**Background**

A supplier to machine builders needs a six-axis jointed arm that travels on a floor-mounted linear track. Its customers build it into fenced press-tending and palletising lines, where one arm serves several stations on both sides of the track. Controller, amplifiers and cabinet are supplied separately.

**Goals**

- Payload 210 kg. Reach 2,655 mm from the first axis to the wrist centre.
- Load moments up to 1,300 N m about the fourth and fifth axes, and 700 N m about the sixth.
- No blind sector around the base.
- Speeds of at least 80°/s on the first three axes, 100°/s on the next two and 160°/s on the last.
- Track: at least 4.4 m of usable travel, at 1.1 m/s or more.
- Repeatability 0.5 mm at the tool.
- The wrist can be exchanged in the line as one unit.
- Volume: 200 a year.

**Constraints**

- The track fits a floor strip 9.5 m long and 1.6 m wide, cable guidance included.
- The arm's mounting face lies at most 420 mm above the floor.
- The floor is concrete, uneven by up to 5 mm either way.
- The arm without its track weighs at most 1.4 t. A fork truck with forks of 160 x 60 mm lifts it.
- Tool face to ISO 9409-1-125-6-M10.
- Motors suit 200 V three-phase servo amplifiers. Air at 6 bar and 24 V signals are available near the tool.
- Sealed to IP67 at the wrist and IP54 elsewhere, against coolant mist and dust.
- The maker has general machining, sheet-metal, welding and assembly shops. It buys from foundries, forges, gear cutters, heat treaters, spring makers, plastics moulders and catalogue suppliers.

# The design

**What tries to lift the carriage**

I start with the stretched arm. At full reach the payload hangs about 2.6 m from the second axis, J2: 2,060 N x 2.6 m = 5,360 N m. I estimate the arm's own weight at another 4,900 N m, so J2 sees about 10,260 N m. J2 stands 312 mm out from J1, which brings the moment about the base to some 12.5 kN m.

Carriage, arm and payload weigh about 1,900 kg, or 9.3 kN a side. With rails 750 mm apart, the moment shifts 12.5 / 0.75 = 17 kN, so the far rail is pulled upwards. Plain rollers would need a gauge of 12.5 / 9.3 = 1.34 m to stay down. Feet and floor plates add at least 0.42 m outside the rails, and 1.76 m breaks the 1.6 m strip. I keep 750 mm and use size 55 profile rails, whose blocks hold both ways.

The worst block carries about 20 kN. On a beam of 160 x 180 x 8 mm hollow section, with feet every 975 mm, that bends the span 0.07 mm. Feet at twice the pitch would give eight times as much, and over 2 mm at the tool. A 300 mm beam would stiffen that span, but lift the arm to 440 mm even if it lay on the floor. So the beam stays at 180 mm, and the arm's face lies at 368 mm.

The frame is welded and stress-relieved. Only then are the seats for rails and rack milled, in one setting. Each foot stands on a hollow M30 jack screw with the hold-down screw through it.

For the drive I compare a ball screw. A 63 mm screw, pinned over only 4.4 m, whirls near 390 rpm, while 1.1 m/s with a 40 mm lead asks for 1,650 rpm. A rack has no such limit. A 21-tooth, module 4 pinion behind a 10:1 gearbox gives 1.3 m/s at 3,000 motor rpm. The motor's 30 N m makes 7.1 kN, of which I count on 6 kN after losses. That accelerates 1,900 kg at 3.2 m/s². The gearbox's 500 N m caps the peak at 11.9 kN.

The energy chain runs between the beams, because there its 370 mm adds nothing to the track's width.

**Holding the load at J2 and J3**

The large motor through a 200:1 reducer is good for 4,900 N m, under half of what J2 needs. A counterweight giving the missing 5,400 N m at 0.6 m would weigh over 900 kg and break the 1.4 t limit. A spring balancer does it with about 130 kg. Three nested springs give 50 N/mm together. At the forward limit they are compressed 518 mm: 25.9 kN on a 212 mm lever is 5,490 N m. The motor is left with about 4,800 N m.

J3 carries 2,060 N x 1.56 m = 3,210 N m of payload, and about 4,400 N m with the arm's weight, against 4,500 N m. So elbow housing, forearm and wrist housing are cast in aluminium. An iron forearm alone would add 25 kg and 150 N m, more than J3 has left.

J1 uses a hollow reducer with a 106/24 gear stage ahead of it, 186:1 in all and 4,500 N m. Its bearings also carry the arm.

I choose cycloidal reducers. Three arcminutes of play, common in planetary units, would be 2.5 mm at 2.9 m. Even one arcminute is 0.8 mm, so repeatability has to be proved by test.

**Three drives through one forearm**

Motors at the wrist would be simplest. The three weigh 36 kg. Moved from behind the elbow to the wrist they add about 460 N m to J2 and J3, and neither has that to spare. They stay behind the elbow and drive three concentric shafts. Total ratios are 171, 171 and 116, which give 1,600, 1,550 and 1,000 N m at J4, J5 and J6.

The inner shaft is 15 mm thick and turns at 2,755 rpm. Held only at its ends it would whirl near 1,450 rpm. Two needle bearings in the middle tube shorten the free span to 754 mm and raise that to about 3,200 rpm.

The shafts end in splines, so the wrist is built and shimmed on the bench, then slid on as one unit.

**Stops and wiring**

A fixed stop at J1 would leave a blind sector. Instead, a pin under the turret throws over a swinging dog in the base and is halted at 182° either way. At full speed the stretched arm holds about 4 kJ. The dog absorbs it by bending and is then replaced. J2 and J3 have rubber pads about 2° beyond their ranges.

Seven cables and an air hose come through the chain. Inside the arm, a 37 mm bundle rises through a 100 mm pipe on J1 to a mast, goes down to the turret, passes outside the shoulder, up the lower arm and round the elbow. Air and signals end in sockets on the elbow, and a dress pack carries them to the tool.

**How it is made and put together**

At 200 a year, sand casting suits the hollow shapes: grey iron for the base, ductile iron for turret, lower arm and wrist head. Each needs machining stock and cores that can be supported. Plates are laser- or plasma-cut. Fast spur gears are hobbed, case-hardened and honed. Motors, reducers, rails, rack, bearings, bevel gears, chain and dress pack are bought.

Assembly runs from the floor up: frame, rails and rack, carriage and drive, chain, base with J1 reducer, turret, lower arm, balancer, elbow, shafts, forearm, wrist, then harness and guards. Two jack screws in the balancer can push the rod eye to where the upright arm's crank stands, so its pins go in and out unloaded. Each set of connected gear rooms has at least one grease inlet and one outlet.

**Against the brief**

- Reach: met. 312 + 1,075 sin 76° + 1,300 = 2,655 mm.
- Payload: not shown at full reach. J2 and J3 have just 2% in hand on estimated weights, with its centre within about 50 mm of the adapter plate's face; the larger reducers below must cover it.
- Load moments: met at J4, J5 and J6, rated 1,600, 1,550 and 1,000 N m for 1,300, 1,300 and 700. Missed as a lasting load on the whole arm: at 1,300 N m, J3 holds about 5,200 N m and J2 about 5,550 N m, over their ratings though well under their peaks. With a tenth added for my estimate of the weights, J3 needs a reducer for 5,200 x 1.1 = 5,700 N m, and J2 one for 5,550 x 1.1 = 6,100 N m plus the share of the heavier elbow; motors and mass must be worked out anew.
- No blind sector: met, ±180°.
- Axis speeds: 95, 90, 95, 120, 120 and 190°/s are planned, for 80, 100 and 160. At 3,000 motor rpm J1 to J5 reach the speeds asked for, but J6 makes only 18,000 / 116 = 155°/s. Not shown until the motors' orders name the speeds they need: 3,000 rpm for the large one, and 190 x 116 / 6 = 3,670 rpm for the small one.
- Travel and speed: travel met. 5,450 mm between buffers less 280 mm at each end leaves 4,890 mm, against 4.4 m. The 1.3 m/s, against 1.1 m/s, also waits for the large motor's 3,000 rpm to be named.
- Repeatability: to be tested, by coming back to each point from the same direction, as ISO 9283 measures it. Where a point is reached from either side, one arcminute alone breaks the 0.5 mm. If the buyer needs that, J1 to J3 need reducers with less play.
- Wrist exchange: met. 18 screws at J4 free it, once the conduit is unclamped.
- Floor strip: met, 8.2 x 1.44 m of 9.5 x 1.6 m. The 855 mm of track beyond one stop is there for the chain's bend, not for the carriage.
- Mounting height: met, 368 mm of 420.
- Floor: met. The jack screws have 7 mm upwards and more downwards, for 5 mm either way.
- Arm mass: estimated at 1,240 kg, to be weighed. The larger reducers for J2 and J3, their motors and the taller mast may add 1,400 - 1,240 = 160 kg at most. The complete machine is about 3.9 t.
- Forks: they fit, as 176 x 78 mm is free beside the screw heads in the pockets. The balance of the lift is to be tested.
- Tool face: met, with six M10 on 125 mm, once the blank adapter plate and the dowel are off. The plate is there for the customer's own hole pattern.
- Supply, air and signals: met. All motors are 200 V; 6 bar air and 24 V cores reach the dress pack.
- IP67 at the wrist: to be tested. IP54 elsewhere: missed, as the base is open underneath and the elbow where the harness passes, and the terminals behind their sockets lie bare. They need sealed rear housings, then a test.

Weak spots that stay open:

- The harness twists 180° each way over 800 mm, where the 180° a metre usual for robot cable would allow 144°. That length must grow to 180 / 180 = 1 m, on a taller mast that the arm still has to clear.
- Spring fatigue, at about 820 MPa, and the dog's energy rest on handbook values. Both need testing, and J2's brake must hold the arm with the outer spring broken and 1,300 N m at the wrist: about 8,300 / 200 = 42 N m at the motor, and more with the heavier elbow.
- Turret, lower arm and elbow housing are likely to hold shrinkage voids if they are cast without chills. The foundry is to set chills in their moulds, and until X-rays show the castings sound, none may carry a load.
- The J5 pinion's bearings last an estimated 5,900 h at constant rated torque. The buyer has yet to name the life wanted; a longer one takes larger bearings.
- Beyond 80° of J5, J6 must be kept turned so that the hose clamp clears the wrist. The controller must enforce that; whether it suits the stations is to be asked of the buyer.
- At J5 = ±125° the neck and the head's gear housing would have no clearance: 92 sin 55° = 75 mm, against radii of 45 + 31 mm. So J5's range ends at ±120°, where 92 sin 60° = 80 mm leaves 4 mm, to be checked on the first castings.

The model below doesn't have the larger reducers for J2 and J3, their motors, the taller mast or the sealed rear housings yet. All of them hold up its release, and so do the proof of J2's brake and the X-rays.

design.py (build123d, millimetres) builds the pieces and their assembly, and ends with product, the parts list, where each made piece names the folder of its shop programs. Its other words: bodies: what moves as one, the first standing still; joins: how the copies of a body hold; joints: a tree, each at 0 in the pose drawn; stops: copies that meet at the end of a range; loops: pins that close a linkage; couples: gears, screws, belts and cables; followers: pushed along until they touch; springs: their two ends; cables: drawn only; order: each copy with the way it comes from, and how far; show: about six seconds of the product at work; stands: false if it is held, hung or bolted down; mounted: what a wall, door or bench holds; slack: loose by nature, but captive; pushed: stays until it is moved on; yearly: how many are made in a year; spec: the ratings, loads, sizes and flows of such a product; drives: what moves each axis; tools: tool points with their payload; harnesses: wires and cables with their ends, holds and runs, cut to length; tolerances: datums, sizes and fits that matter, by piece. Part 1 of 6:

FILE: design.py
"""Six-axis arm, 210 kg payload and 2655 mm reach, on a rack-driven floor track."""

from collections import defaultdict, namedtuple
from contextlib import contextmanager
from functools import cache
from math import acos, asin, atan2, cos, degrees, hypot, pi, radians, sin, sqrt, tan

from build123d import *


# ---------------------------------------------------------------- kinds of feature

WAYS = {"+X": Vector(1, 0, 0), "-X": Vector(-1, 0, 0), "+Y": Vector(0, 1, 0),
        "-Y": Vector(0, -1, 0), "+Z": Vector(0, 0, 1), "-Z": Vector(0, 0, -1)}
FINE = {18: 1, 22: 1.5, 25: 1.5, 30: 2}  # switch, fittings and jack screws
PITCH = {4: 0.7, 5: 0.8, 6: 1, 8: 1.25, 10: 1.5, 12: 1.75, 14: 2, 16: 2, 20: 2.5, 24: 3} | FINE  # ISO 261
CLEARANCE = {4: 4.5, 5: 5.5, 6: 6.6, 8: 9, 10: 11, 12: 13.5, 16: 17.5, 20: 22}  # ISO 273
COUNTERBORE = {5: 10, 6: 11, 8: 15, 10: 18, 12: 20, 16: 26, 20: 33}  # DIN 974
WASHERS = {6: (6.6, 22, 2), 12: (13, 37, 5), 16: (17, 50, 8), 20: (21, 37, 3)}  # ISO 7094, two thick shaft-end washers, ISO 7089
CAPTIVE_WASHERS = {10: (20, 2), 12: (24, 2.5)}  # ISO 7089 sizes, hardened: they spread a 12.9 screw's preload to 210 MPa on aluminium
WASHER_SCREWS = {(10, 35): 34, (10, 40): 37, (12, 50): 64}  # grams, by size and length
CIRCLIPS = {28: (29.4, 0.8, 0.95), 47: (48.5, 0.8, 0.95), 62: (63.7, 0.8, 0.95)}  # light single-turn rings, by bore: groove diameter, thickness, groove width
KEYWAYS = {19: (6, 12.3), 32: (10, 19.3), 40: (12, 23.3)}  # DIN 6885: width, and reach from the axis

# "way" points out of the face that a feature is cut into.
Holes = namedtuple("Holes", "points way d depth thread sink ream", defaults=(0, None, False))
Seat = namedtuple("Seat", "at way d height void fit chamfered", defaults=(0, False, True))  # round, from its floor up; void: as cored
Mouth = namedtuple("Mouth", "at way d lead")  # the chamfer where a bore meets a face
Backface = namedtuple("Backface", "at way d rim height")  # the back of a flange, from d out to its rim
Land = namedtuple("Land", "at way corners height free past", defaults=(False, 0))  # a milled flat; free: open all round
Groove = namedtuple("Groove", "at way d height bore")  # for a circlip, from its lower flank up
Gear = namedtuple("Gear", "module teeth start end")
Round = namedtuple("Round", "start outside inside nose", defaults=((), None))  # steps of (diameter, up to z); nose: tip diameter and half angle of a cone at the top


def spot(axis, level, u=0, v=0):
    """A point at a level along an axis; u and v are the other two coordinates, in the order x, y, z."""
    return {"X": (level, u, v), "Y": (u, level, v), "Z": (u, v, level)}[axis[-1]]


def polar(radius, angle, about=(0, 0)):
    return about[0] + radius * cos(radians(angle)), about[1] + radius * sin(radians(angle))


def circle_of(count, pcd, first=0, about=(0, 0), omit=()):
    return [polar(pcd / 2, first + 360 * k / count, about) for k in range(count) if k not in omit]


def grid(us, vs, about=(0, 0)):
    return [(about[0] + u, about[1] + v) for u in us for v in vs]


def row(count, pitch, middle=0):
    return [middle + pitch * (k - (count - 1) / 2) for k in range(count)]


def oblong(u0, u1, v0, v1, radius=0):
    return [(u, v, radius) if radius else (u, v) for u, v in ((u0, v0), (u1, v0), (u1, v1), (u0, v1))]


def centred(width, height, radius=0, about=(0, 0)):
    return oblong(about[0] - width / 2, about[0] + width / 2, about[1] - height / 2, about[1] + height / 2, radius)


def drilled(pattern, way, level, d, depth, ream=False):
    return Holes([spot(way, level, *p) for p in pattern], way, d, depth, ream=ream)


def cleared(pattern, way, level, size, depth, sunk=0):
    """Clearance holes for screws of a size, counterbored if sunk."""
    sink = (COUNTERBORE[size], sunk) if sunk else None
    return Holes([spot(way, level, *p) for p in pattern], way, CLEARANCE[size], depth, sink=sink)


def tapped(pattern, way, level, size, length):
    """Tapped holes, drilled three pitches deeper than their thread."""
    return Holes([spot(way, level, *p) for p in pattern], way, size, length + 3 * PITCH[size], length)


def lead_in(seat):
    """The chamfer at the mouth of a seat that something fits into."""
    return SEAT_LEAD * (1 if seat.height > 8 else 0.5) if seat.fit and seat.chamfered else 0


def clip_groove(at, way, bore):
    d, _, width = CIRCLIPS[bore]
    return Groove(at, way, d, width, bore)


# ---------------------------------------------------------------- axes and pose

SHOULDER_OUT, SHOULDER_UP, ARM_LENGTH, ELBOW_UP, FOREARM_LENGTH, FLANGE_OUT = 312, 670, 1075, 225, 1280, 235
POSE = {"J1": -96, "J2": -49, "J3": -57, "J4": 0, "J5": -49, "J6": -21}  # J3 is measured from the lower arm
LIMITS = {"J1": (-180, 180), "J2": (-60, 76), "J3": (-62, 170), "J4": (-360, 360), "J5": (-120, 120), "J6": (-360, 360)}

STOCK, SKIM = 3, 1.5  # on the machined faces of castings, and on the spot face round a bore's mouth
LEAD_IN, SEAT_LEAD, LAND_R = 0.4, 1, 9
TIGHT, PRESS = 0.02, 0.04  # interference on the diameter: where a shoulder or clip helps, and where the fit holds alone
PUSH, SLIP = 0.02, 0.06  # clearance on the diameter: of a keyed shaft, and of a sliding one
SEAT, BONDED = 0.01, 0.02  # ball bearings: a k5 shaft grips the inner ring; the outer one slides into its bore, and a circlip or retaining compound keeps it
BACKLASH, GROUND_BACKLASH, SPLINE_PLAY = 0.1, 0.03, 0.12  # taken off a tooth: of a spur, of a rack or bevel, and of a spline that slides into a quenched socket
SHIM = 0.5  # chosen at assembly, to set each bevel gear's mesh
SHEET, PLATE, BEND_R = 2.66, 4.76, 3
CORD, GASKET, SQUEEZED = 3, 0.5, 0.8  # O-rings and flat gaskets, and what is left of them when fitted

# ---------------------------------------------------------------- track

RACK_MODULE, RACK_TEETH, RACK_W, RACK_H = 4, 128, 40, 40
RACK_L = RACK_TEETH * RACK_MODULE * pi
RACK_LENGTHS = row(5, RACK_L)
BED_L = 2040
BEAM_L = 2 * BED_L  # two lengths make a side
TRACK_MID = -2030
BEAM_W, BEAM_H, BEAM_WALL, BEAM_R, BEAM_Y, BEAM_TOP = 160, 180, 8, 12, 370, 228
BED_W, BED_T, BED_LAND, BED_Y = 180, 20, 25, 365  # thickness at the milled seats, and as rolled beside them
BED_TOP = BEAM_TOP + BED_T
RAIL_Y, RAIL_W, RAIL_H = 375, 53, 44  # profile rail, size 55
RAIL_WAIST = (20, 14, 20, 28, 34)  # half width at the raceways, and their four heights
RAIL_PITCH, RAIL_LENGTHS = 120, {"Long rail": BEAM_L + 240, "Short rail": BEAM_L - 240}  # no rail joint lies over a weld, or opposite another
BLOCK_L, BLOCK_BODY, BLOCK_W, BLOCK_H, BLOCK_GAP = 246, 176, 100, 80, 13
BLOCK_SCREWS = grid(row(2, 75), row(2, 75))
TRACK_PINION = Gear(RACK_MODULE, 21, 0, 42)
DRIVE_AT = (-745, -225)
RACK_Y = DRIVE_AT[1] - RACK_MODULE * TRACK_PINION.teeth / 2  # pitch line
RACK_SCREWS = grid(row(6, BED_L / 6), [-21])  # on each bed
FELT, FELT_X, FELT_AXLE = Gear(RACK_MODULE, 18, 5, 35), -540, 12  # greases the rack
FELT_AT = (FELT_X, RACK_Y + RACK_MODULE * FELT.teeth / 2)
CROSS_W, CROSS_WALL, CROSS_R, CROSS_TOP = 100, 8, 12, 160
CROSS_L = 2 * BEAM_Y - BEAM_W
FOOT_PITCH = 975
FEET = row(9, FOOT_PITCH, TRACK_MID)
FOOT_W, FOOT_L, FOOT_T, FOOT_TOP, JACK_OUT, JACK_D, JACK_L = 150, 125, 40, 138, 78, 30, 162
GUSSET, GUSSET_T = [(0, 0), (46, 0), (46, 8), (8, 82), (0, 82)], 15.88
FLOOR_L, FLOOR_W, FLOOR_T = 380, 110, 25
FLOOR_TURNS = [90, 90, 90, 0, 90, 90, 0, 0, 0]  # along the near side; each plate swivels on its hold-down screw, and is turned along the beam to be anchored
END_T, TRACK_EARTH = 19.05, (0, 100)
TRAVEL = (-4050, 1400)  # from buffer to buffer; on the left the chain then stands in an S
STOP_L, STOP_W, STOP_H = 150, 140, 135  # straddles a rail
STOP_SCREWS = grid(row(2, 100), row(2, 100))
BUFFER_D, BUFFER_L, BUFFER_Z = 80, 80, 91
# The tray guides the gliding chain with 4.7 of side play over its pins; the rounded lips lead the upper run in
TRAY_L, TRAY_W, TRAY_H, TRAY_LIP, TRAY_Y = 2 * FOOT_PITCH - 2, 384, 150, 14, 55
TRAY_INSET, TRAY_SCREWS_Y = 25, row(2, 200)
TRAY_FOLD = [(side * y, z) for side in (-1, 1) for y, z in [(TRAY_W / 2, 0), (TRAY_W / 2, TRAY_H), (TRAY_W / 2 + TRAY_LIP, TRAY_H)][::side]]
CAM_L, CAM_W, CAM_T, CAM_LEAD = 430, 30, 25, 280  # the overtravel cam trips a braking distance before the buffer
CAM_SCREWS = grid(row(2, 375), [0])

RAIL_HOLES = {name: drilled(grid(row(length // RAIL_PITCH, RAIL_PITCH), [0]), "+Z", RAIL_H, 16, RAIL_H)._replace(sink=(23, 20)) for name, length in RAIL_LENGTHS.items()}
RACK_HOLES = cleared([(m + x, y) for m in row(4, BED_L) for x, y in RACK_SCREWS], "+Z", RACK_H, 10, RACK_H, 11)
BLOCK_HOLES = tapped(BLOCK_SCREWS, "+Z", BLOCK_H, 12, 21)
CROSS_CUTS = [tapped(grid(row(2, 2 * TRAY_INSET), TRAY_SCREWS_Y, (0, TRAY_Y)), "+Z", CROSS_W / 2, 8, CROSS_WALL + 3)]
FOOT_CUTS = [tapped([(0, -JACK_OUT)], "+Z", FOOT_T, JACK_D, FOOT_T + 4)]
FLOOR_CUTS = [drilled(grid(row(2, 290), [0]), "+Z", FLOOR_T, 17.5, FLOOR_T), tapped([(0, 0)], "+Z", FLOOR_T, 16, FLOOR_T + 4)]
END_CUTS = [tapped([TRACK_EARTH], "+Z", END_T, 8, END_T + 3)]
STOP_CUTS = {"rail way": Land((0, 0, RAIL_H + 3), "-Z", centred(STOP_L + 40, RAIL_W + 5, LAND_R), RAIL_H + 3),
             "screws": cleared(STOP_SCREWS, "+Z", STOP_H, 16, STOP_H, 18), "buffer": tapped([(0, BUFFER_Z)], "+X", STOP_L / 2, 12, 21)}
TRAY_HOLES = cleared(grid(row(2, 2 * (FOOT_PITCH - TRAY_INSET)), TRAY_SCREWS_Y), "+Z", SHEET, 8, SHEET)
TRAY_WALL_HOLES = [cleared(grid(row(4, FOOT_PITCH / 2), [115]), way, side * TRAY_W / 2, 8, SHEET) for way, side in (("+Y", 1), ("-Y", -1))]
CAM_CUTS = [cleared(CAM_SCREWS, "+Z", CAM_T, 10, CAM_T, 11)]

# ---------------------------------------------------------------- carriage, drive and chain

CARRIAGE_X, CARRIAGE_W, CARRIAGE_T, CARRIAGE_R = (-975, 420), 860, 31, 35
NOTCH_X, NOTCH_W, DRIVE_OPENING = -930, 650, 186
CARRIAGE_Z = BED_TOP + BLOCK_H
CARRIAGE_TOP = CARRIAGE_Z + CARRIAGE_T
BLOCKS = grid([-770, 220], row(2, 2 * RAIL_Y))
PAD_X, PAD_Y, PAD_T = (140, 355), (130, 295), 9.2
FOOT_BOLT, FOOT_PIN = 212, 250  # on the diagonals of the base: a bolt, and a hole for a locating pin
BASE_BOLTS = grid(*2 * [row(2, 2 * FOOT_BOLT)])
DRIVE_PLATE, DRIVE_T = (330, 224), 12.7
DRIVE_SCREWS = grid(row(2, 280), row(2, 150))
GEARBOX_D, GEARBOX_H, GEARBOX_SPIGOT, GEARBOX_NOSE, ADAPTER_W, ADAPTER_H, OUTPUT_D = 220, 68, 120, 62, 176, 62, 40
ADAPTER_COLLAR, GEARBOX_STAGE = (200, 14), (26, 50)  # the planet stage lies between these levels
GEARBOX_SCREWS = circle_of(6, 156)
GEARBOX_HOLES = tapped(GEARBOX_SCREWS, "-Z", 0, 10, 16)
PINION_DROP = CARRIAGE_TOP + DRIVE_T - BED_TOP - 2  # from the gearbox's face to the pinion's underside
TRACK_PINION_BLANK = Round(0, [(RACK_MODULE * (TRACK_PINION.teeth + 2), TRACK_PINION.end)], [(OUTPUT_D, TRACK_PINION.end)])
BRACKET_X, BRACKET_W, BRACKET_T = (-1000, -860), 370, 12.7
BRACKET_SCREWS = grid([-895], row(2, 240, TRAY_Y + 20))
CHAIN_W, CHAIN_H, CHAIN_PITCH, CHAIN_SIDE, CHAIN_BAR = 370, 76, 95, 18, (38, 7)
CHAIN_R, CHAIN_PLAY = 285, 0.3
CHAIN_PIN, TOW_PIN = 36, (34, 1.1)  # the tow pin is thinner and stands higher, and the last link's eye rests on it
CHAIN_TURN = 2 * degrees(asin(CHAIN_PITCH / 2 / CHAIN_R))  # from one link to the next
CHAIN_START, CHAIN_ANCHOR, CHAIN_LINKS = -1015, -1590, 57
CHAIN_LOW, CHAIN_HIGH = CROSS_TOP + SHEET + CHAIN_H / 2, CARRIAGE_Z + CHAIN_H / 2  # the fixed pin and the tow pin
CHAIN_SLOPES = [-10, -7, -3, 1, 5, 8, 9, *8 * [10], 12, 12, 13, 14, 15]  # of the upper run's links, from the carriage
CHAIN_LYING = 15  # these links stay in the tray between the two overtravel cams; their pins are taken as stiff
CHAIN_SCREWS = grid([55], row(2, 300))  # beyond each end pin
CHAIN_END_HOLES = cleared(CHAIN_SCREWS, "+Z", 8 - CHAIN_H / 2, 8, 8)
# Beyond the fixed end, two bars as high as the lower run carry the chain's side links; the supply cables pass between them
GLIDE_X, GLIDE_L, GLIDE_Y = -540, 1950, 150
GLIDE_FOLD = [(-34, 0), (0, 0), (0, CHAIN_H - SHEET), (37, CHAIN_H - SHEET)]
GLIDE_HOLES = cleared(grid(row(4, 575), [-21]), "+Z", SHEET, 8, SHEET)
TRAY_LANES = (-106, -93, -78, -55, -29, -11, 0, 10)
SWITCH_AT, SWITCH_REACH, SWITCH_PROUD = (-600, 288), 82, 16  # set 4 over the cams, half of its range
STOPS_X = [end + travel + side * (BUFFER_L + STOP_L / 2) for end, travel, side in zip(CARRIAGE_X, TRAVEL, (-1, 1))]
CAMS_X = [SWITCH_AT[0] + travel + side * (CAM_L / 2 - CAM_LEAD) for travel, side in zip(TRAVEL, (-1, 1))]


def on_beds(side, places, y, pattern):
    """The holes for a piece at each end of the near (1) or far (-1) side. Its four beds are alike, so some sets stay empty."""
    return [(side * (x - middle) + u, BED_Y - y + v) for x, middle in zip(places, row(2, 3 * BED_L, TRACK_MID)) for u, v in pattern]


def bed_cuts(side, m10):
    """The rib left between the two seats is the datum: the rail is pushed against one side of it, the rack or a cam against the other."""
    rail, end = BED_Y - RAIL_Y, BED_L / 2 + 20
    seats = {"rail seat": (rail - RAIL_W / 2 - 3, rail + RAIL_W / 2), "inner seat": (BED_Y + RACK_Y + RACK_MODULE - RACK_W, BED_W / 2 + 3)}
    return {**{name: Land((0, 0, BED_T), "+Z", oblong(-end, end, *sides, LAND_R), BED_LAND - BED_T) for name, sides in seats.items()},
            "rail": tapped(grid(row(BED_L // RAIL_PITCH, RAIL_PITCH), [rail]), "+Z", BED_T, 14, BED_T + 4), "inner": tapped(m10, "+Z", BED_T, 10, BED_T + 4),
            "stops": tapped(on_beds(side, STOPS_X, RAIL_Y, STOP_SCREWS), "+Z", BED_LAND, 16, BED_LAND + 4)}


RACK_BED_CUTS = bed_cuts(1, [(x, BED_Y + RACK_Y + y) for x, y in RACK_SCREWS])
CAM_BED_CUTS = bed_cuts(-1, on_beds(-1, CAMS_X, SWITCH_AT[1], CAM_SCREWS))

BRIDGE_W, BRIDGE_SPAN, BRIDGE_H, BRIDGE_FOOT, BRIDGE_PITCH = 44, 76, 46, 29, 108
BRIDGE_FOLD = [(-BRIDGE_SPAN / 2 - BRIDGE_FOOT, 0), (-BRIDGE_SPAN / 2, 0), (-BRIDGE_SPAN / 2, BRIDGE_H),
               (BRIDGE_SPAN / 2, BRIDGE_H), (BRIDGE_SPAN / 2, 0), (BRIDGE_SPAN / 2 + BRIDGE_FOOT, 0)]
BRIDGE_FEET = row(2, BRIDGE_PITCH)
BRIDGE_HOLES = cleared(grid([0], BRIDGE_FEET), "+Z", SHEET, 8, SHEET)
TIE_HOLES = drilled(grid([0], row(4, 16)), "+Z", BRIDGE_H + SHEET, 8, SHEET)
BRIDGE_LAND = (146, 56)

CARRIAGE_CUTS = {
    "blocks": cleared([(x + u, y + v) for x, y in BLOCKS for u, v in BLOCK_SCREWS], "+Z", CARRIAGE_T, 12, CARRIAGE_T, 14),
    "spare": cleared([(u - 265, y + v) for y in row(2, 2 * RAIL_Y) for u, v in BLOCK_SCREWS], "+Z", CARRIAGE_T, 8, CARRIAGE_T),
    "base": tapped(BASE_BOLTS, "+Z", CARRIAGE_T, 20, CARRIAGE_T + 5),
    "drive": tapped([(DRIVE_AT[0] + u, DRIVE_AT[1] + v) for u, v in DRIVE_SCREWS], "+Z", CARRIAGE_T, 12, CARRIAGE_T + 4),
    "bracket": cleared(BRACKET_SCREWS, "+Z", CARRIAGE_T, 10, CARRIAGE_T, 13),
    "felt pinion": tapped([FELT_AT], "+Z", CARRIAGE_T, 10, CARRIAGE_T + 3),
    "switch": tapped([SWITCH_AT], "+Z", CARRIAGE_T, 18, CARRIAGE_T + 5)}
PAD_HOLES = drilled([(FOOT_BOLT, FOOT_BOLT)], "+Z", PAD_T, 24, PAD_T)
DRIVE_CUTS = {"spigot": Seat((0, 0, -0.5), "+Z", GEARBOX_SPIGOT, DRIVE_T + 0.5, GEARBOX_SPIGOT - 4, True),
              "gearbox": cleared(GEARBOX_SCREWS, "+Z", DRIVE_T, 10, DRIVE_T)}
DRIVE_HOLES = drilled(DRIVE_SCREWS, "+Z", DRIVE_T, 14.5, DRIVE_T)  # wide, to set the backlash
BRACKET_CUTS = [tapped(BRACKET_SCREWS, "+Z", BRACKET_T, 10, BRACKET_T + 3),
                tapped([(CHAIN_START + u, TRAY_Y + v) for u, v in CHAIN_SCREWS], "+Z", BRACKET_T, 8, BRACKET_T + 3)]

# ---------------------------------------------------------------- motors and reducers

Motor = namedtuple("Motor", "flange flange_t length spigot pcd screw shaft shaft_l cap cap_l")
LARGE = Motor(174, 18, 220, 114.3, 200, 12, 32, 68, 166, 62)  # track, J1, J2, J3; shaft end ISO 775 32x58
SMALL = Motor(130, 14, 170, 110, 145, 8, 19, 50, 84, 50)  # J4, J5, J6; shaft end IEC 60072 19x40
SPIGOT_L, MOTOR_SHOULDER = 5, 10
CAP_FLANGE, CAP_DOME, CAP_RIBS, FLAT_CAP = 8, (112, 38), 8, (92, 40)  # diameter and height of the dome's wall, and of J2's low cover
TERMINAL_BOX, TIE_NOTCH = (60, 60, 12), (34, 30, 14)  # on a large motor: width, length and height or depth
EYE_BOLT = (6, 13, 20, 16, 6)  # DIN 580: thread and its length, collar, eye's bore and its section
SEALED_SPIGOT = SPIGOT_L + SQUEEZED * CORD  # depth of a seat with an O-ring under the spigot
CENTRE_HOLES = {19: (6, 16), 32: (12, 28), 40: (16, 36)}  # DIN 332, by shaft: thread and its length
MOTOR_LAND = centred(LARGE.flange + 8, LARGE.flange + 8, LAND_R)


def motor_screws(motor, about=(0, 0)):
    return circle_of(4, motor.pcd, 45, about)


def centre_hole(motor):
    return tapped([(0, 0)], "+Z", motor.shaft_l, *CENTRE_HOLES[motor.shaft])


ADAPTER_HOLES = tapped(motor_screws(LARGE), "+Z", GEARBOX_H + ADAPTER_H, 12, 26)
OUTPUT_HOLE = tapped([(0, 0)], "-Z", 1 - PINION_DROP, *CENTRE_HOLES[OUTPUT_D])
HUB_Z = GEARBOX_H + 36
HUB_SCREW, HUB_ACCESS = tapped([(0, HUB_Z)], "-Y", -28, 8, 14), drilled([(0, HUB_Z)], "-Y", -ADAPTER_W / 2, 10, ADAPTER_W / 2 - 24)

# A reducer stands on its case's mounting face at z = 0. Case and carrier are steps of (diameter, up to z).
Reducer = namedtuple("Reducer", "case carrier input case_holes carrier_holes ratio")
J1_CASE_BOLTS, J1_CARRIER_BOLTS = circle_of(16, 404, 11.25, omit=(0, 1, 11, 12)), circle_of(12, 260, 15)
J2_CASE_BOLTS, J2_CARRIER_BOLTS = circle_of(16, 302, 11.25), circle_of(30, 208, omit=(3, 13, 23))
J3_CASE_BOLTS, J3_CARRIER_BOLTS = circle_of(16, 266, 11.25), circle_of(24, 172, omit=(2, 10, 18))
J4_CASE_BOLTS, J4_CARRIER_BOLTS = circle_of(12, 215, 15), circle_of(24, 160, omit=(5, 6, 13, 14, 21, 22))
J5_CASE_BOLTS = circle_of(24, 214, 7.5)
J5_CARRIER_BOLTS = [polar(78, middle + a) for middle in (0, 108, -108) for a in row(4, 15)]
J4_DOWEL, J5_DOWEL = polar(80, -37.5), polar(78, 54)  # each clocks its carrier, between two groups of screws
J5_PILOT = (100, 6)  # diameter and length of the spigot that centres the J5 carrier in the wrist housing
J6_CASE_BOLTS, J6_CARRIER_BOLTS = circle_of(12, 186, 15), circle_of(12, 104, 15)
REDUCERS = {  # insides and ratios
    "J1": Reducer(Round(-8, [(360, 0), (440, 64), (370, 102)]), Round(4, [(330, 110)], [(154, 60), (116, 110)]),
                  Round(-42, [(150, -14), (200, 2), (153.9, 58)], [(116, 58)]),
                  tapped([(u, -v) for u, v in J1_CASE_BOLTS], "-Z", 0, 16, 34), tapped(J1_CARRIER_BOLTS, "+Z", 110, 16, 32), 43),
    "J2": Reducer(Round(0, [(326, 61), (278, 125)]), Round(2, [(244, 140)], [(52, 137), (124, 140)]), Round(-28, [(50, 0), (49, 46)], [(32, 28), (13.5, 46)]),
                  cleared(J2_CASE_BOLTS, "+Z", 61, 12, 61, 13), tapped(J2_CARRIER_BOLTS, "+Z", 140, 12, 26), 200),
    "J3": Reducer(Round(-40, [(240, 0), (294, 33), (228, 100)]), Round(-38, [(200, 113)], [(52, 110), (102, 113)]), Round(-93, [(50, -44), (49, -4)], [(32, -37), (13.5, -4)]),
                  cleared(J3_CASE_BOLTS, "+Z", 33, 12, 33, 13), tapped(J3_CARRIER_BOLTS, "+Z", 113, 12, 26), 189),
    "J4": Reducer(Round(-8, [(190, 0), (236, 52), (196, 66)]), Round(-6, [(180, 75)], [(60, 75)]), Round(-20, [(59.9, 40)], [(35, 40)]),
                  cleared(J4_CASE_BOLTS, "+Z", 52, 8, 52, 9), tapped(J4_CARRIER_BOLTS, "+Z", 75, 10, 20), 81),
    "J5": Reducer(Round(-8, [(228, 0), (200, 57)]), Round(-6, [(180, 60)], [(40, 60)]), Round(-5.5, [(39.9, 72 - SHIM)]),
                  cleared(J5_CASE_BOLTS, "-Z", -8, 6, 8), tapped(J5_CARRIER_BOLTS, "+Z", 60, 10, 20), -40),
    "J6": Reducer(Round(-6, [(150, 0), (212, 32), (166, 56)]), Round(-4, [(136, 64)], [(30, 50)]), Round(SHIM - 31, [(29.9, 44)]),
                  cleared(J6_CASE_BOLTS, "+Z", 32, 8, 32, 9), tapped(J6_CARRIER_BOLTS, "+Z", 64, 10, 20), -87)}
BEARINGS = {"6012": (60, 95, 18), "6908": (40, 62, 12), "6204": (20, 47, 14), "6805": (25, 37, 7), "6902": (15, 28, 7)}  # ISO 15
INPUT_SEAL, PIPE_SEAL, SHAFT_SEAL, PIVOT_SEAL = (50, 72, 8), (110, 130, 12), (45, 72, 8), (70, 85, 8)  # DIN 3760
CARRIER_DOWELS = {joint: drilled([at], "+Z", REDUCERS[joint].carrier.outside[-1][1], 10, 13, ream=True) for joint, at in (("J4", J4_DOWEL), ("J5", J5_DOWEL))}
CENTRE_PORTS = {"J6": tapped([(0, 0)], "+Z", REDUCERS["J6"].carrier.outside[-1][1], 22, 14)}  # for the press's anvil
CASE_COVERS = {"J1": (201, circle_of(8, 268)), "J5": (36, circle_of(6, 150, 5))}  # where the case is the output: the bore of its end shield, and the windows for grease and for a press's anvil
# Ports into the ring of pins: new grease has to pass the cycloid discs on its way out
CASE_PORTS = {joint: [tapped([(0, z)], way, WAYS[way].dot(Vector(r, r)), 10, 12)._replace(depth=r - REDUCERS[joint].carrier.outside[0][0] / 2 + 7) for way in ways]
              for joint, z, ways in (("J1", 44, ["-Y"]), ("J4", 26, ["+X", "-X"]), ("J6", 22, ["+Y"])) for r in [REDUCERS[joint].case.outside[1][0] / 2]}
INPUT_COLLAR, SEAL_DEPTHS = (6, 10), {"J2": -14, "J3": -56}  # the input gears of J2 and J3 are bolted to their motors
CARRIER_RINGS = {"J1": 203, "J2": 173, "J3": 138, "J4": 123, "J5": 123}  # mean diameters of the O-rings in the faces, all inside the bolts
CASE_RINGS, CAP_RING = {"J1": 373, "J2": 268, "J3": 246, "J4": 198, "J6": 163}, 198  # the last lies in the J5 case, under its cap

# ---------------------------------------------------------------- base: origin on J1 in its underside

BASE_W, BASE_CROSS, BASE_FOOT, BASE_H, BASE_WALL, BASE_ROOF = 560, 290, 45, 160, 18, 130
BASE_R, BASE_TOP, BASE_SHOULDER, BASE_BLEND, REAR_BAY_W = 250, 213, 24, 9, 336  # a round-shouldered drum that blends into four bays
BASE_WELL = [(0, BASE_H + 6), (192, BASE_H + 6, 4), (192, 202, 3), (224, 202, 2), (224, BASE_TOP + 1), (0, BASE_TOP + 1)]  # the reducer stands in it
BASE_ROOM = [(0, -80), (BASE_R - BASE_WALL, -80), (BASE_R - BASE_WALL, 180, 10), (210, 180, 10), (210, BASE_ROOF), (0, BASE_ROOF)]  # cored up into the shoulder
SIDE_BAY = [(side * y, *rest) for side in (1, -1) for y, *rest in [(BASE_W / 2, -40, 12), (BASE_W / 2, 154, 12), (BASE_W / 2 - 14, 168, 12)][::side]]
FRONT_BAY = [(0, -40), (BASE_W / 2, -40, 12), (BASE_W / 2, BASE_H, 12), (0, BASE_H)]
REAR_BAY = [(0, -40), (0, BASE_TOP - 4), (-215, BASE_TOP - 4, 60), (-BASE_W / 2, BASE_H + 12, 16), (-BASE_W / 2, -40, 16)]
BASE_NOTCH, BASE_PLAQUE, BASE_RELIEF = (42, 24, 76), (196, 2, 92, 142), (330, 8)
PANEL, PANEL_Z, PANEL_WINDOW = (256, 124), 76, (206, 88)
PANEL_SCREWS = grid(row(2, 232), row(2, 92))
PANEL_SOCKETS = {"Main power socket": -76, "Wrist power socket": -16, "Feedback socket": 76}
SOCKET_CUTOUT, SOCKET_BODY = (36, 82), (43, 113, 26)  # heavy-duty housings, size 16B
SOCKET_SCREWS, AIR_INLET = grid(row(2, 32), row(2, 103)), (30, -20)
PANEL_CUTS = [cleared(PANEL_SCREWS, "+Z", PLATE, 6, PLATE), tapped([(x + u, v) for x in PANEL_SOCKETS.values() for u, v in SOCKET_SCREWS], "+Z", PLATE, 4, PLATE + 2)]
PIPE = Round(-2, [(108, 0), (150, 8), (110, 225)], [(100, 225)])
PIPE_SCREWS = circle_of(4, 132, 45)
PIPE_CUTS = [cleared(PIPE_SCREWS, "+Z", 8, 6, 8)]
PIPE_Z = BASE_H - 15
# J1's stop: a pin under the turret throws the dog over in its pocket, and so is halted at 182 degrees either way. The dog bears the drive's peak unharmed;
# it takes the 4 kJ of an overrun at full speed by bending 21 degrees at 215 kN, which the pin outlasts
DOG_X, DOG_Z, DOG_L, DOG_W, DOG_T, DOG_SWING, DOG_AXLE = 254, 85, 155, 44, 19.05, 20, (20, 50)
DOG_FLANK = [(DOG_W / 2 / cos(radians(DOG_SWING)) + (z - DOG_Z) * tan(radians(DOG_SWING)), z) for z in (120, BASE_TOP)]
DOG_POCKET, DOG_POCKET_T = [(side * y, z) for side in (1, -1) for y, z in [(DOG_FLANK[0][0], 50), *DOG_FLANK][::side]], 20.2
DOG_HOLE = drilled([(0, 0)], "+Z", DOG_T, DOG_AXLE[0] + 0.2, DOG_T + 1, ream=True)
PIN_D, PIN_TIP, PIN_SUNK, PIN_PROUD = 60, 36, 68, 47  # the end is a cone that lies flat on the leaning dog; the pin stands on its bore's floor and has no shoulder
STOP_PIN = Round(-PIN_SUNK, [(PIN_D + 1.5 * PRESS, PIN_PROUD)], nose=(PIN_TIP, DOG_SWING))
BATTERY_BOX, BATTERY_Z, BATTERY_SCREWS = (166, 72, 38.2), 106, grid(row(2, 182), [0])
CELL, CELL_BAY, CELL_BAYS, BATTERY_LID_SCREWS = (34.2, 61.5), 35, row(4, 36.2), grid(row(2, 154), [0])  # IEC LR20
BATTERY_LID_HOLES = [cleared(BATTERY_LID_SCREWS, "+Z", 4, 4, 4), tapped(BATTERY_LID_SCREWS, "+Z", BATTERY_BOX[2], 4, 10)]
SOCKET_HOLES, BATTERY_HOLES = cleared(SOCKET_SCREWS, "+Z", 4, 4, 4), cleared(BATTERY_SCREWS, "+Z", 4, 6, 4)
BASE_BRIDGE_X, BASE_EARTH = -180, (-256, 198)
BASE_CUTS = {
    "sole": Land((0, 0, 0), "-Z", centred(BASE_W + 20, BASE_W + 20), STOCK, True),
    "roof": Seat((0, 0, BASE_ROOF - 2), "-Z", 296, STOCK, 100),
    "carrier": cleared(J1_CARRIER_BOLTS, "-Z", BASE_ROOF - 2, 16, 36),
    "bridge land": Land((BASE_BRIDGE_X, 0, BASE_ROOF + 1), "-Z", centred(*BRIDGE_LAND[::-1], LAND_R), 2),
    "bridge": tapped(grid([BASE_BRIDGE_X], BRIDGE_FEET), "-Z", BASE_ROOF + 1, 8, 16),
    "seat": Seat((0, 0, BASE_H), "+Z", 330, 6, 100, True),
    "pipe seat": Seat((0, 0, PIPE_Z), "+Z", 150 + SLIP, BASE_H - PIPE_Z, 100, True),
    "pipe O-ring": Seat((0, 0, PIPE_Z - SQUEEZED * CORD), "+Z", 116, SQUEEZED * CORD, 100),
    "pipe": tapped(PIPE_SCREWS, "+Z", PIPE_Z, 6, 9.5),
    "earth": tapped([BASE_EARTH], "+Z", BASE_FOOT, 8, 14),
    "feet": Holes([(x, y, BASE_FOOT) for x, y in BASE_BOLTS], "+Z", 24, BASE_FOOT, sink=(40, 4)),
    "pins": drilled(grid(*2 * [row(2, 2 * FOOT_PIN)]), "+Z", BASE_FOOT, 12, BASE_FOOT)._replace(sink=(26, 2)),
    "drains": drilled(circle_of(6, 356, 30), "+Z", BASE_H + 6, 9, BASE_H + 6 - BASE_ROOF),
    "dog": drilled([(0, DOG_Z)], "+X", BASE_W / 2, DOG_AXLE[0] - 0.03, 56, ream=True),
    "panel": tapped([(u, PANEL_Z + v) for u, v in PANEL_SCREWS], "-X", -BASE_W / 2, 6, 12),
    "battery": tapped([(u, BATTERY_Z) for u, _ in BATTERY_SCREWS], "+Y", BASE_W / 2 + BASE_PLAQUE[1], 6, 12),
    "battery leads": drilled([(0, BATTERY_Z)], "+Y", BASE_W / 2 + BASE_PLAQUE[1], 25, 26)}

# ---------------------------------------------------------------- turret: origin as the base's, x forward, y to the left

TURRET_Z, DECK_Z, DECK_TOP, MOTOR_PAD = 270, 345, 370, 365
TURRET_DRUM = [(0, TURRET_Z - STOCK), (268, TURRET_Z - STOCK), (268, 298, 6), (222, 302, 10), (222, DECK_Z + 5), (0, DECK_Z + 5)]
DECK = [(280, -175, 200), (280, 175, 200), (45, 338, 20), (-325, 338, 20), (-345, -20, 60), (-275, -338, 20), (45, -338, 20)]
TURRET_RIB, TURRET_RIB_T = [(215, 295), (260, 295), (270, DECK_Z + 3), (215, DECK_Z + 3)], 20
TURRET_RIBS = (-60, -40, -20, -4, 12, 64, 80, 96, 130, 160, 200, 230, 270)
TOOLING_HOLES = [polar(245, a) for a in (-50, -30, 88, 145, 213, 240)]
APRON = [(244, 295), *TURRET_RIB[1:3], (254, DECK_Z + 3)]
PIN_BOSS = 108  # round the stop pin
TURRET_APRON = (18, 34)  # the closed stretch of the rim: from this angle, through this one
HOUSING_FACE, J2_FLOOR, J2_MOTOR_FACE = 130, 75, 35
HOUSING = [(0, J2_MOTOR_FACE - STOCK), (132, J2_MOTOR_FACE - STOCK), (140, 14, 6), (192, 14, 36), (196, 98, 4), (202, 102, 3), (202, HOUSING_FACE, 5), (0, HOUSING_FACE)]
PEDESTAL = [(DECK_TOP - 10, 118, 262, -22, 150), (420, 140, 330, 8, 132), (480, 140, 415, 20, 124), (560, 150, 455, 26, 120)]  # z, x from, to, y from, to
PEDESTAL_POCKET = [(165, 385, 15), (232, 385, 20), (350, 458, 8), (245, 474, 60), (165, 505, 15)]  # on the motor side
# J2's stops meet the lower arm's lug at 78.5 and -62 degrees
Stopper = namedtuple("Stopper", "frame corners y way")
STOPPER_R, STOP_PAD, ELBOW_PAD = 240, (60, 10, 10), (30, 8, 8)  # pads: diameter, thickness, stud
STOPPERS = {name: Stopper(Pos(SHOULDER_OUT, 0, SHOULDER_UP) * Rot(0, -turn, 0), *shape) for name, turn, *shape in (
    ("forward stop", -40, [(170, 0), (280, 0, 8), (280, -30, 8), (170, -105)], (32, 118), 1),
    ("backward stop", 103, [(150, 55), (280, 55, 8), (280, 82, 8), (105, 130)], (20, 82), -1))}
PIVOT, BALANCER_Y = (-350, 605), 170
EAR_T, EAR_GAP = 32, 146  # the inner faces stay as cast, 6 clear of the can's machined bosses
EAR_PADS = [(-205, -125, 440, 490), (-290, -272, 410, 465)]
OUTER_EAR = [(45, DECK_Z + 2), (45, 400, 10), (-8, 495, 10), (-372, 674, 46), (-412, 590, 46), (-318, 440, 60), (-318, DECK_Z + 2)]
INNER_EAR = [(-226, DECK_Z + 2), (-226, 520, 60), (-340, 680, 46), (-420, 600, 46), (-335, 440, 60), (-335, DECK_Z + 2)]
SILL_X, SILL_Y, SILL_Z = (-272, 42), (314, 348), (302, 382)
POCKETS_X, POCKET_Z = (-8, -222), 338
POCKET_L, POCKET_H, POCKET_W, POCKET_WALL, POCKET_R = 200, 90, 100, 6, 14
POCKET_WINDOW, POCKET_WINDOW_Z = (68, 50, LAND_R), -5  # the screws are reached through it
POCKET_SCREWS = grid(row(2, 40), [POCKET_WINDOW_Z])
POCKET_CUTS = {"window": Land((0, POCKET_L - POCKET_WALL - 1, POCKET_WINDOW_Z), "+Y", centred(*POCKET_WINDOW), POCKET_WALL + 1),
               "screws": cleared(POCKET_SCREWS, "-Y", 0, 12, POCKET_WALL)}
CENTRE_GEAR, J1_PINION = Gear(2.5, 106, 0, 28), Gear(2.5, 24, 47, 79)
J1_MOTOR_AT = (0, -CENTRE_GEAR.module * (CENTRE_GEAR.teeth + J1_PINION.teeth) / 2)
CENTRE_GEAR_BLANK = Round(0, [(270, 28)], [(150, 28)])
J1_PINION_BLANK = Round(MOTOR_SHOULDER, [(49, J1_PINION.start), (65, J1_PINION.end)], [(LARGE.shaft, LARGE.shaft_l + 0.5), (41, J1_PINION.end)])
CENTRE_GEAR_Z, GEAR_ROOM_TOP, GEAR_ROOM_D = 284, 326, 350
CENTRE_GEAR_SCREWS = circle_of(8, 178)
CENTRE_GEAR_CUTS = [cleared(CENTRE_GEAR_SCREWS, "+Z", 28, 8, 28, 9)]
CENTRE_HUB_HOLES = tapped(CENTRE_GEAR_SCREWS, "-Z", -14, 8, 16)
TURRET_BRIDGE = (40, 150)
# The mast holds the harness on J1's axis, 600 above its bend in the base
MAST_LOW, MAST_TOP, MAST_T = 665, 725, 7.94
MAST = [(-305, 400, 10), (-235, 400, 10), (-60, MAST_LOW, 40), (195, MAST_LOW, 10), (195, MAST_TOP, 10), (-120, MAST_TOP, 40), (-305, 500, 40)]
MAST_SCREWS, MAST_TIES = grid([-270], [425, 495]), {"mast up": (5, 695), "mast down": (160, 695)}
EDGE_GUARD_X, EDGE_GUARD_WALL, EDGE_GUARD_GRIP = (-35, 185), 2.5, 11  # rubber over both edges of its arm, where the harness crosses them
SHIELD = [(-14, 402, 5), (190, 402, 10), (190, 470, 20), (120, 486, 20), (-14, 472, 5)]
SHIELD_SCREWS, SHIELD_TIE = grid([0], [416, 450]), (150, 445)
SHIELD_SLOTS = grid(row(2, 34), [0], SHIELD_TIE)
TRUNNION_D, TRUNNION_SCREWS = 50, circle_of(3, 70, 90)
SHOULDER = (SHOULDER_OUT, SHOULDER_UP)
EAR_FACES = {"+Y": BALANCER_Y + EAR_GAP + EAR_T, "-Y": BALANCER_Y - EAR_GAP - EAR_T}
TURRET_CUTS = {
    "sole": Seat((0, 0, TURRET_Z), "-Z", 460, STOCK, GEAR_ROOM_D),
    "spigot": Seat((0, 0, TURRET_Z + 10), "-Z", 360, 10, GEAR_ROOM_D, True),
    "case": cleared(J1_CASE_BOLTS, "+Z", DECK_TOP, 16, DECK_TOP - TURRET_Z, 18),
    "seal face": Seat((0, 0, DECK_TOP - 2), "+Z", PIPE_SEAL[1] + 16, 2, 118),
    "seal": Seat((0, 0, DECK_TOP - 16), "+Z", PIPE_SEAL[1], 14, 118, True),
    "J1 pad": Land((*J1_MOTOR_AT, MOTOR_PAD), "+Z", MOTOR_LAND, DECK_TOP - MOTOR_PAD),
    "J1 spigot": Seat((*J1_MOTOR_AT, MOTOR_PAD - SEALED_SPIGOT), "+Z", LARGE.spigot, SEALED_SPIGOT, 76, True),
    "J1 motor": tapped(motor_screws(LARGE, J1_MOTOR_AT), "+Z", MOTOR_PAD, 12, 26),
    "J1 inlet": tapped([(125, -70)], "+Z", DECK_TOP, 10, 12)._replace(depth=DECK_TOP - GEAR_ROOM_TOP + 1),
    "pin face": Seat((-DOG_X, 0, TURRET_Z), "-Z", PIN_D + 12, STOCK, PIN_D - 2 * STOCK),
    "stop pin": Seat((-DOG_X, 0, TURRET_Z + PIN_SUNK), "-Z", PIN_D, PIN_SUNK, PIN_D - 2 * STOCK, True),
    "pin vent": drilled([(0, TURRET_Z + PIN_SUNK - 1)], "-X", -DOG_X - PIN_BOSS / 2, 5, (PIN_BOSS - PIN_D) / 2 + 2 * STOCK),
    "J2 outlet": tapped([polar(106, 0, SHOULDER)], "-Y", J2_MOTOR_FACE, 10, 12)._replace(depth=J2_FLOOR - J2_MOTOR_FACE + 1),
    "bridge": tapped(grid(BRIDGE_FEET, [0], TURRET_BRIDGE), "+Z", DECK_TOP, 8, 16),
    "J2 seat": Seat(spot("Y", J2_FLOOR, *SHOULDER), "+Y", 326, HOUSING_FACE - J2_FLOOR, 66, True),
    "J2 seal": Seat(spot("Y", J2_FLOOR - 14, *SHOULDER), "+Y", INPUT_SEAL[1], 14, 66, True),
    "J2 case": tapped([(SHOULDER_OUT + u, SHOULDER_UP + v) for u, v in J2_CASE_BOLTS], "+Y", J2_FLOOR, 12, 26),
    "deck tooling": drilled(TOOLING_HOLES, "+Z", DECK_TOP, 9, DECK_TOP - DECK_Z),
    "rim tooling": drilled(TOOLING_HOLES, "-Z", TURRET_Z - STOCK, 9, 36),
    "stop holes": drilled([polar(184, a, SHOULDER) for a in row(9, 22.5, 78.75)], "+Y", HOUSING_FACE, 9, 107),
    "J2 pad": Seat(spot("Y", J2_MOTOR_FACE, *SHOULDER), "-Y", 256, STOCK, 66),
    "J2 spigot": Seat(spot("Y", J2_MOTOR_FACE + 7, *SHOULDER), "-Y", LARGE.spigot, 7, 66, True),
    "J2 motor": tapped(motor_screws(LARGE, SHOULDER), "-Y", J2_MOTOR_FACE, 12, 26),
    "shield": tapped(SHIELD_SCREWS, "+Y", EAR_FACES["+Y"], 8, 16)._replace(depth=EAR_T),
    "mast": tapped(MAST_SCREWS, "-Y", EAR_FACES["-Y"], 10, 20),
    "accessories": tapped(grid(row(2, 36, -165), [470]), "+Y", EAR_FACES["+Y"] + 3, 8, 14)}
for name, stopper in STOPPERS.items():
    TURRET_CUTS[name] = Holes([tuple((stopper.frame * Pos(STOPPER_R, sum(stopper.y) / 2, stopper.corners[0][1])).position)], tuple(Plane(stopper.frame).z_dir * stopper.way), 10, 23, 18)
for way, side in (("+Y", 1), ("-Y", -1)):
    TURRET_CUTS |= {
        "ear face" + way: Seat(spot("Y", EAR_FACES[way] - side, *PIVOT), way, 88, 1, TRUNNION_D - 8),
        "ear bore" + way: Seat(spot("Y", EAR_FACES[way] - side * (EAR_T + 1), *PIVOT), way, TRUNNION_D, EAR_T, TRUNNION_D - 8, True),
        "trunnion" + way: tapped([(PIVOT[0] + u, PIVOT[1] - side * v) for u, v in TRUNNION_SCREWS], way, EAR_FACES[way] - side, 8, 18),
        "pockets" + way: tapped([(x + u, POCKET_Z + v) for x in POCKETS_X for u, v in POCKET_SCREWS], way, side * SILL_Y[1], 12, 25)}

# ---------------------------------------------------------------- balancer: origin on its pivot, z toward the crank

CRANK, CAN_R, CAN_BORE, CAN_BACK, CAN_FRONT, CAN_FLOOR, CAN_BOSS, COVER_T = 215, 138, 116, -220, 280, 16, 140, 25
CAN = [(0, CAN_BACK), (CAN_R, CAN_BACK, 50), (CAN_R, CAN_FRONT + STOCK), (CAN_BORE, CAN_FRONT + STOCK), (CAN_BORE, CAN_BACK + CAN_FLOOR, 14), (0, CAN_BACK + CAN_FLOOR)]

COVER_SCREWS = circle_of(8, 254, 22.5)
ROD_D, ROD_L, ROD_END_L = 40, 535, 70
ROD_BUSH, ROD_WIPER, TRUNNION_BUSH = (ROD_D, 48, 40), (ROD_D, 48, 5), (TRUNNION_D, 58, 15)  # ISO 4379
# Two jack screws in the can's floor push the piston 8 off it: the eye then meets the crank of the upright arm, and all three pins go in or out unloaded.
# In use they are backed off and plug their holes
CAN_JACKS, CAN_JACK = circle_of(2, 120), (16, 20)
CAN_CUTS = {"mouth": Seat((0, 0, CAN_FRONT), "+Z", 2 * CAN_R + 10, STOCK, 2 * CAN_BORE),
            "register": Seat((0, 0, CAN_FRONT - 6), "+Z", 236, 6, 2 * CAN_BORE, True),
            "cover": tapped(COVER_SCREWS, "+Z", CAN_FRONT, 10, 27),
            "jacks": tapped(CAN_JACKS, "-Z", CAN_BACK, CAN_JACK[0], CAN_FLOOR + 4)}
for way, side in (("+Y", 1), ("-Y", -1)):
    CAN_CUTS |= {"boss" + way: Seat((0, side * CAN_BOSS, 0), way, 94, STOCK), "bush" + way: Seat((0, side * (CAN_BOSS - 16), 0), way, TRUNNION_BUSH[1], 16, 0, True)}
# Each spring stands in a recess of the cover and round a step of the piston, 4 or 5 clear of the next and 5 of the can.
# Together they give 50 N/mm: 15 kN with the arm upright, and 26 kN or 5500 N m at its forward limit, where 4750 N m is left to the drive.
# Over that stroke each goes from about 470 to 820 MPa, a range that peened bar bears for 2 million cycles
Spring = namedtuple("Spring", "wire outer coils hand")
SPRINGS = {"Outer spring": Spring(21, 222, 9.5, "right"), "Middle spring": Spring(16.5, 170, 12.5, "left"), "Inner spring": Spring(12.5, 129, 17, "right")}
SPRING_FREE, SPRING_STEP, SPRING_SEAT = 785, 6, 20
GUIDE_D, GUIDE_BORE, GUIDE_Z, GUIDE_SCREW_Z = 100, 80, (len(SPRINGS) * SPRING_STEP, 250), 30  # a tube on the piston keeps the slender inner spring straight
COVER = Round(-4, [(236 - SLIP, 0), (274, 84)],  # as turned
              [*((s.outer + 2, SPRING_SEAT + k * SPRING_STEP) for k, s in enumerate(SPRINGS.values())), (43, 38), (ROD_BUSH[1], 84)])
COVER_SKIN = [(139, -STOCK), (139, COVER_T, 3), (117, COVER_T), (116, 44, 4), (46, 44, 6), (45, 84 + STOCK, 6)]  # stays as cast
COVER_CUTS = [cleared(COVER_SCREWS, "+Z", COVER_T, 10, COVER_T)]
PISTON = Round(-12, [(200, -8), (222, 0), *((s.outer - 2 * s.wire - 2, (k + 1) * SPRING_STEP) for k, s in enumerate(SPRINGS.values())), (GUIDE_BORE - 0.4, 42)],
               [(33, 8), (22, 31), (ROD_D + SLIP, 42)])
GUIDE_CUTS = {way: cleared([(0, GUIDE_SCREW_Z)], way, side * GUIDE_D / 2, 6, (GUIDE_D - GUIDE_BORE) / 2 + 1, 6.5) for way, side in (("+Y", 1), ("-Y", -1))}
PISTON_CUTS = [tapped([(0, GUIDE_SCREW_Z)], way, side * GUIDE_BORE / 2, 6, 11) for way, side in (("+Y", 1), ("-Y", -1))]
ROD_CUTS = [tapped([(0, 0)], "-Z", 0, 20, 42), tapped([(0, 0)], "+Z", ROD_L, 24, 46)]
# The trunnion pins' ends keep the can in its place; grease goes down each pin and comes out through its bush
TRUNNION = Round(CAN_BOSS - 14.5 - EAR_GAP - EAR_T, [(TRUNNION_D - PUSH, 0), (86, 10)])
TRUNNION_CUTS = [cleared(TRUNNION_SCREWS, "+Z", 10, 8, 10), tapped([(0, 0)], "+Z", 10, 10, 11)._replace(depth=11 - TRUNNION.start)]
# The rod eye's ball lies between the crank pin's shoulder and a spot face, which is cut through the outer lug's bore
CRANK_LUGS, EYE_GAP = ((138, 153), (187, 252)), 28
EYE_DEPTH = CRANK_LUGS[1][1] - 1 - BALANCER_Y
CRANK_LUG = [(-132, 76), (-CRANK - 46, 38, 44), (-CRANK - 46, -38, 44), (-132, -76), (-152, -30), (-152, 30)]
CRANK_PIN = Round(-112, [(30 - PUSH, EYE_GAP / 2 - EYE_DEPTH), *TRUNNION.outside])
CRANK_PIN_CUTS = [TRUNNION_CUTS[0], TRUNNION_CUTS[1]._replace(depth=EYE_DEPTH + 12), drilled([(0, -EYE_DEPTH)], "+X", 15, 4, 12)]
CRANK_AT = polar(CRANK, 180 - POSE["J2"], SHOULDER)
BALANCER_SPAN = hypot(CRANK_AT[0] - PIVOT[0], CRANK_AT[1] - PIVOT[1])
PISTON_Z = BALANCER_SPAN - ROD_END_L - ROD_L - PISTON.inside[1][1]
SPRING_FITTED = CAN_FRONT + SPRING_SEAT - PISTON_Z

# ---------------------------------------------------------------- lower arm: origin on J2, z toward J3

ARM_WALL = 15
# z, inner face, outer face, half depth at the inner face, half depth at the outer face
ARM_ROWS = [(10, 143, 280, 156, 150), (110, 143, 288, 146, 136), (190, 138, 296, 140, 124), (270, 92, 304, 142, 114), (380, 82, 313, 143, 102),
            (560, 92, 317, 144, 94), (700, 121, 316, 139, 94), (860, 122, 304, 136, 104), (960, 152, 294, 130, 116), (1068, 158, 286, 134, 130)]
ARM_CORNER = 20
J2_FACE, J3_FACE, J2_WEB, J3_WEB = 215, 228, 250, 258
SHOULDER_HUB = [(0, J2_FACE - 8), (143, J2_FACE - 8, 4), (143, 138), (161, 138, 3), (159, 286, 12), (128, 286, 6), (122, J2_WEB + STOCK), (84, J2_WEB + STOCK), (80, J2_WEB - 8, 4), (0, J2_WEB - 8)]
ELBOW_HUB = [(0, J3_FACE - 8), (118, J3_FACE - 8, 4), (118, 153), (140, 153, 3), (138, 291, 12), (108, 291, 6), (103, J3_WEB + STOCK), (68, J3_WEB + STOCK), (64, J3_WEB - 6, 4), (0, J3_WEB - 6)]
CHANNEL_W, CHANNEL_FLOOR, CHANNEL_Z = 76, 266, (215, 915)
ARM_DRAINS = grid(row(2, 54), [335, 385, 775, 800])
CORE_WINDOWS, CORE_WINDOW = (470, 690), (50, 110)  # in the channel's floor
STOP_LUG, STOP_LUG_R, STOP_LUG_TURN = [(36, 0, 8), (146, 0, 12), (205, 130), (105, 130), (88, 45, 5), (36, 45, 8)], (212, 280), 41
HUB_RELIEFS = ((416, 138, 0), (416, 165, ARM_LENGTH))  # diameter, up to y, z
# J3's stops: one of two blocks on the elbow housing meets this lug, 2 degrees past each end of the range
J3_LUG_TURNS, J3_LUG_Y, J3_OVERRUN = (-13, -25), (121, 175), 2
J3_LUG = [(*polar(r, turn - 90, (0, ARM_LENGTH)), 3) for turn, side in zip(J3_LUG_TURNS, (1, -1)) for r in (170, 222)[::side]]
HUB_PIP = (-12, -139)
HUB_TEAR, HUB_WINDOW = [(-98, 66), (98, 66), (0, 182, 62)], (76, 18, 6)  # the shoulder's recess runs out toward the elbow, where a core window opens into the arm
ARM_BRIDGES = ((280, 300), (865, 298))  # z, and the level of its land
GUARD_Y = 313
GUARD = [(78, 425, 6), (78, 655, 6), (5, 655, 6), (-78, 745, 6), (-78, 415, 6), (0, 395, 30)]
GUARD_SCREWS = [(60, 445), (60, 635), (-60, 440), (-60, 690)]
CLAMP_POINTS = grid([58], [338, 366]) + grid([68], [672, 694]) + grid([-58], row(3, 25, 800))  # spare threads beside the channel
ARM_CUTS = {
    "J2 rim": Seat((0, SHOULDER_HUB[2][1] + STOCK, 0), "-Y", 338, STOCK, 2 * SHOULDER_HUB[2][0]),  # runs 5 over the reducer's flange
    "J2 seat": Seat((0, J2_FACE, 0), "-Y", 244, 8, 0, True),
    "J3 seat": Seat((0, J3_FACE, ARM_LENGTH), "-Y", 200, 8, 0, True),
    "J2 web": Seat((0, J2_WEB, 0), "+Y", 238, STOCK, 160),
    "J3 web": Seat((0, J3_WEB, ARM_LENGTH), "+Y", 200, STOCK, 128),
    "J2": cleared([(u, -v) for u, v in J2_CARRIER_BOLTS], "+Y", J2_WEB, 12, J2_WEB - J2_FACE),
    "J3": cleared([(u, ARM_LENGTH - v) for u, v in J3_CARRIER_BOLTS], "+Y", J3_WEB, 12, J3_WEB - J3_FACE),
    "inner drains": drilled(ARM_DRAINS, "-Y", 76, 9, 72),
    "outer drains": drilled(ARM_DRAINS, "+Y", CHANNEL_FLOOR + 1, 9, ARM_WALL + 3),
    "J2 grease": tapped([(30, 45)], "+Y", J2_WEB - 8, 10, 30),
    "J3 grease": tapped([(25, ARM_LENGTH + 35)], "+Y", J3_WEB - 6, 10, 27),
    "crank face": Seat((-CRANK, CRANK_LUGS[1][1] - 1, 0), "+Y", 88, 1, 0),
    "crank": Seat((-CRANK, BALANCER_Y - EYE_GAP / 2, 0), "+Y", TRUNNION_D, EYE_DEPTH + EYE_GAP / 2, 0, True),
    "crank tip": Seat((-CRANK, CRANK_LUGS[0][0] - 1, 0), "+Y", 30, BALANCER_Y - EYE_GAP / 2 - CRANK_LUGS[0][0] + 1, 0, True),
    "clamp points": tapped(CLAMP_POINTS, "+Y", GUARD_Y, 6, 24),
    "accessories": tapped(grid(row(4, 22, 55), [188]), "+Y", 296, 6, 8),
    "crank screws": tapped([(u - CRANK, -v) for u, v in TRUNNION_SCREWS], "+Y", CRANK_LUGS[1][1] - 1, 8, 18),
    "guard land": Land((0, GUARD_Y, 570), "+Y", centred(220, 440), 6, True),
    "guard": tapped(GUARD_SCREWS, "+Y", GUARD_Y, 6, 12)}
for z, level in ARM_BRIDGES:
    ARM_CUTS |= {f"land {z}": Land((0, level, z), "+Y", centred(*BRIDGE_LAND, LAND_R), 12), f"bridge {z}": tapped(grid(BRIDGE_FEET, [z]), "+Y", level, 8, 16)}

# ---------------------------------------------------------------- elbow and forearm: origin on J4 above J3, x along the forearm

ELBOW = (0, -ELBOW_UP)
ELBOW_BACK, ELBOW_FRONT, ELBOW_SIDE, ELBOW_RIGHT, ELBOW_TOP, ELBOW_WALL = 20, 280, 90, -130, 134, 12
J3_MOTOR_FACE, J3_CASE_FACE = 10, 115
GEAR_CASE = [(ELBOW_SIDE, 112, 24), (42, 137, 30), (-228, 137, 14), (-228, 3, 14), (-128, -128, 20), (4, -128, 12), (4, -94, 6), (36, -94, 12),
             (62, -68, 12), (ELBOW_SIDE, -62, 10)]
GEAR_CASE_FRONT, GEAR_ROOM_FRONT = 118, 90
GEAR_CASE_RELIEF = [(-70, 140), (-100, 127, 20), (-220, 127, 58), (-220, 40, 20), (-232, 14), (-232, 140)]  # round the J4 pinion
ELBOW_TRUNK = [(ELBOW_SIDE, 112, 25), (-112, 112, 40), (ELBOW_RIGHT, -110, 80), (ELBOW_RIGHT, -338, 25), (55, -338, 25), (55, -170, 40), (ELBOW_SIDE, -130, 30)]
ELBOW_ROOM = [(78, 100, 14), (-101, 100, 28), (-118, -110, 68), (-118, -326, 14), (43, -326, 14), (43, -165, 50), (78, -125, 20)]
ELBOW_TRUNK_X, ELBOW_TOP_PAD = (105, 268), (130, 248, -52, 52)
ELBOW_WEB = [(-60, -130), (-60, -330), (40, -372, 60), (150, -334), (150, -100), (30, -100)]
ELBOW_DRUM = [(0, 225), (100, 225), (128, 250, 6), (128, ELBOW_FRONT + STOCK), (0, ELBOW_FRONT + STOCK)]
ELBOW_BARREL = [(0, J3_MOTOR_FACE - STOCK), (126, J3_MOTOR_FACE - STOCK, 4), (126, 64, 6), (152, 70, 6), (152, J3_CASE_FACE + STOCK), (0, J3_CASE_FACE + STOCK)]
J3_RECESS = [(48, J3_CASE_FACE - 39), (52, 46, 8), (96, 46, 8), (102, J3_CASE_FACE - 39)]  # this and the bays keep the walls even
GEAR_BAYS, GEAR_BAY_X = [(100, (-118, -28)), (64, (40, 76))], (48, GEAR_ROOM_FRONT)
HARNESS_WAY, HARNESS_WAY_D = (205, -108), 76  # across the housing
SLANT = [Vector(70, y, z) for y, z, _ in GEAR_CASE[3:5]]  # the wrist motors' bridge stands on this wall of the gear case
WRIST_BRIDGE = Plane((SLANT[0] + SLANT[1]) / 2, x_dir=(1, 0, 0), z_dir=(SLANT[1] - SLANT[0]).cross(WAYS["+X"]))
HOOD_FOLD, HOOD_W, HOOD_AT = [(-84, 0), (0, 0), (26, 26)], 144, (222, 166, 90)  # the harness is tied to its back, and it slopes over that
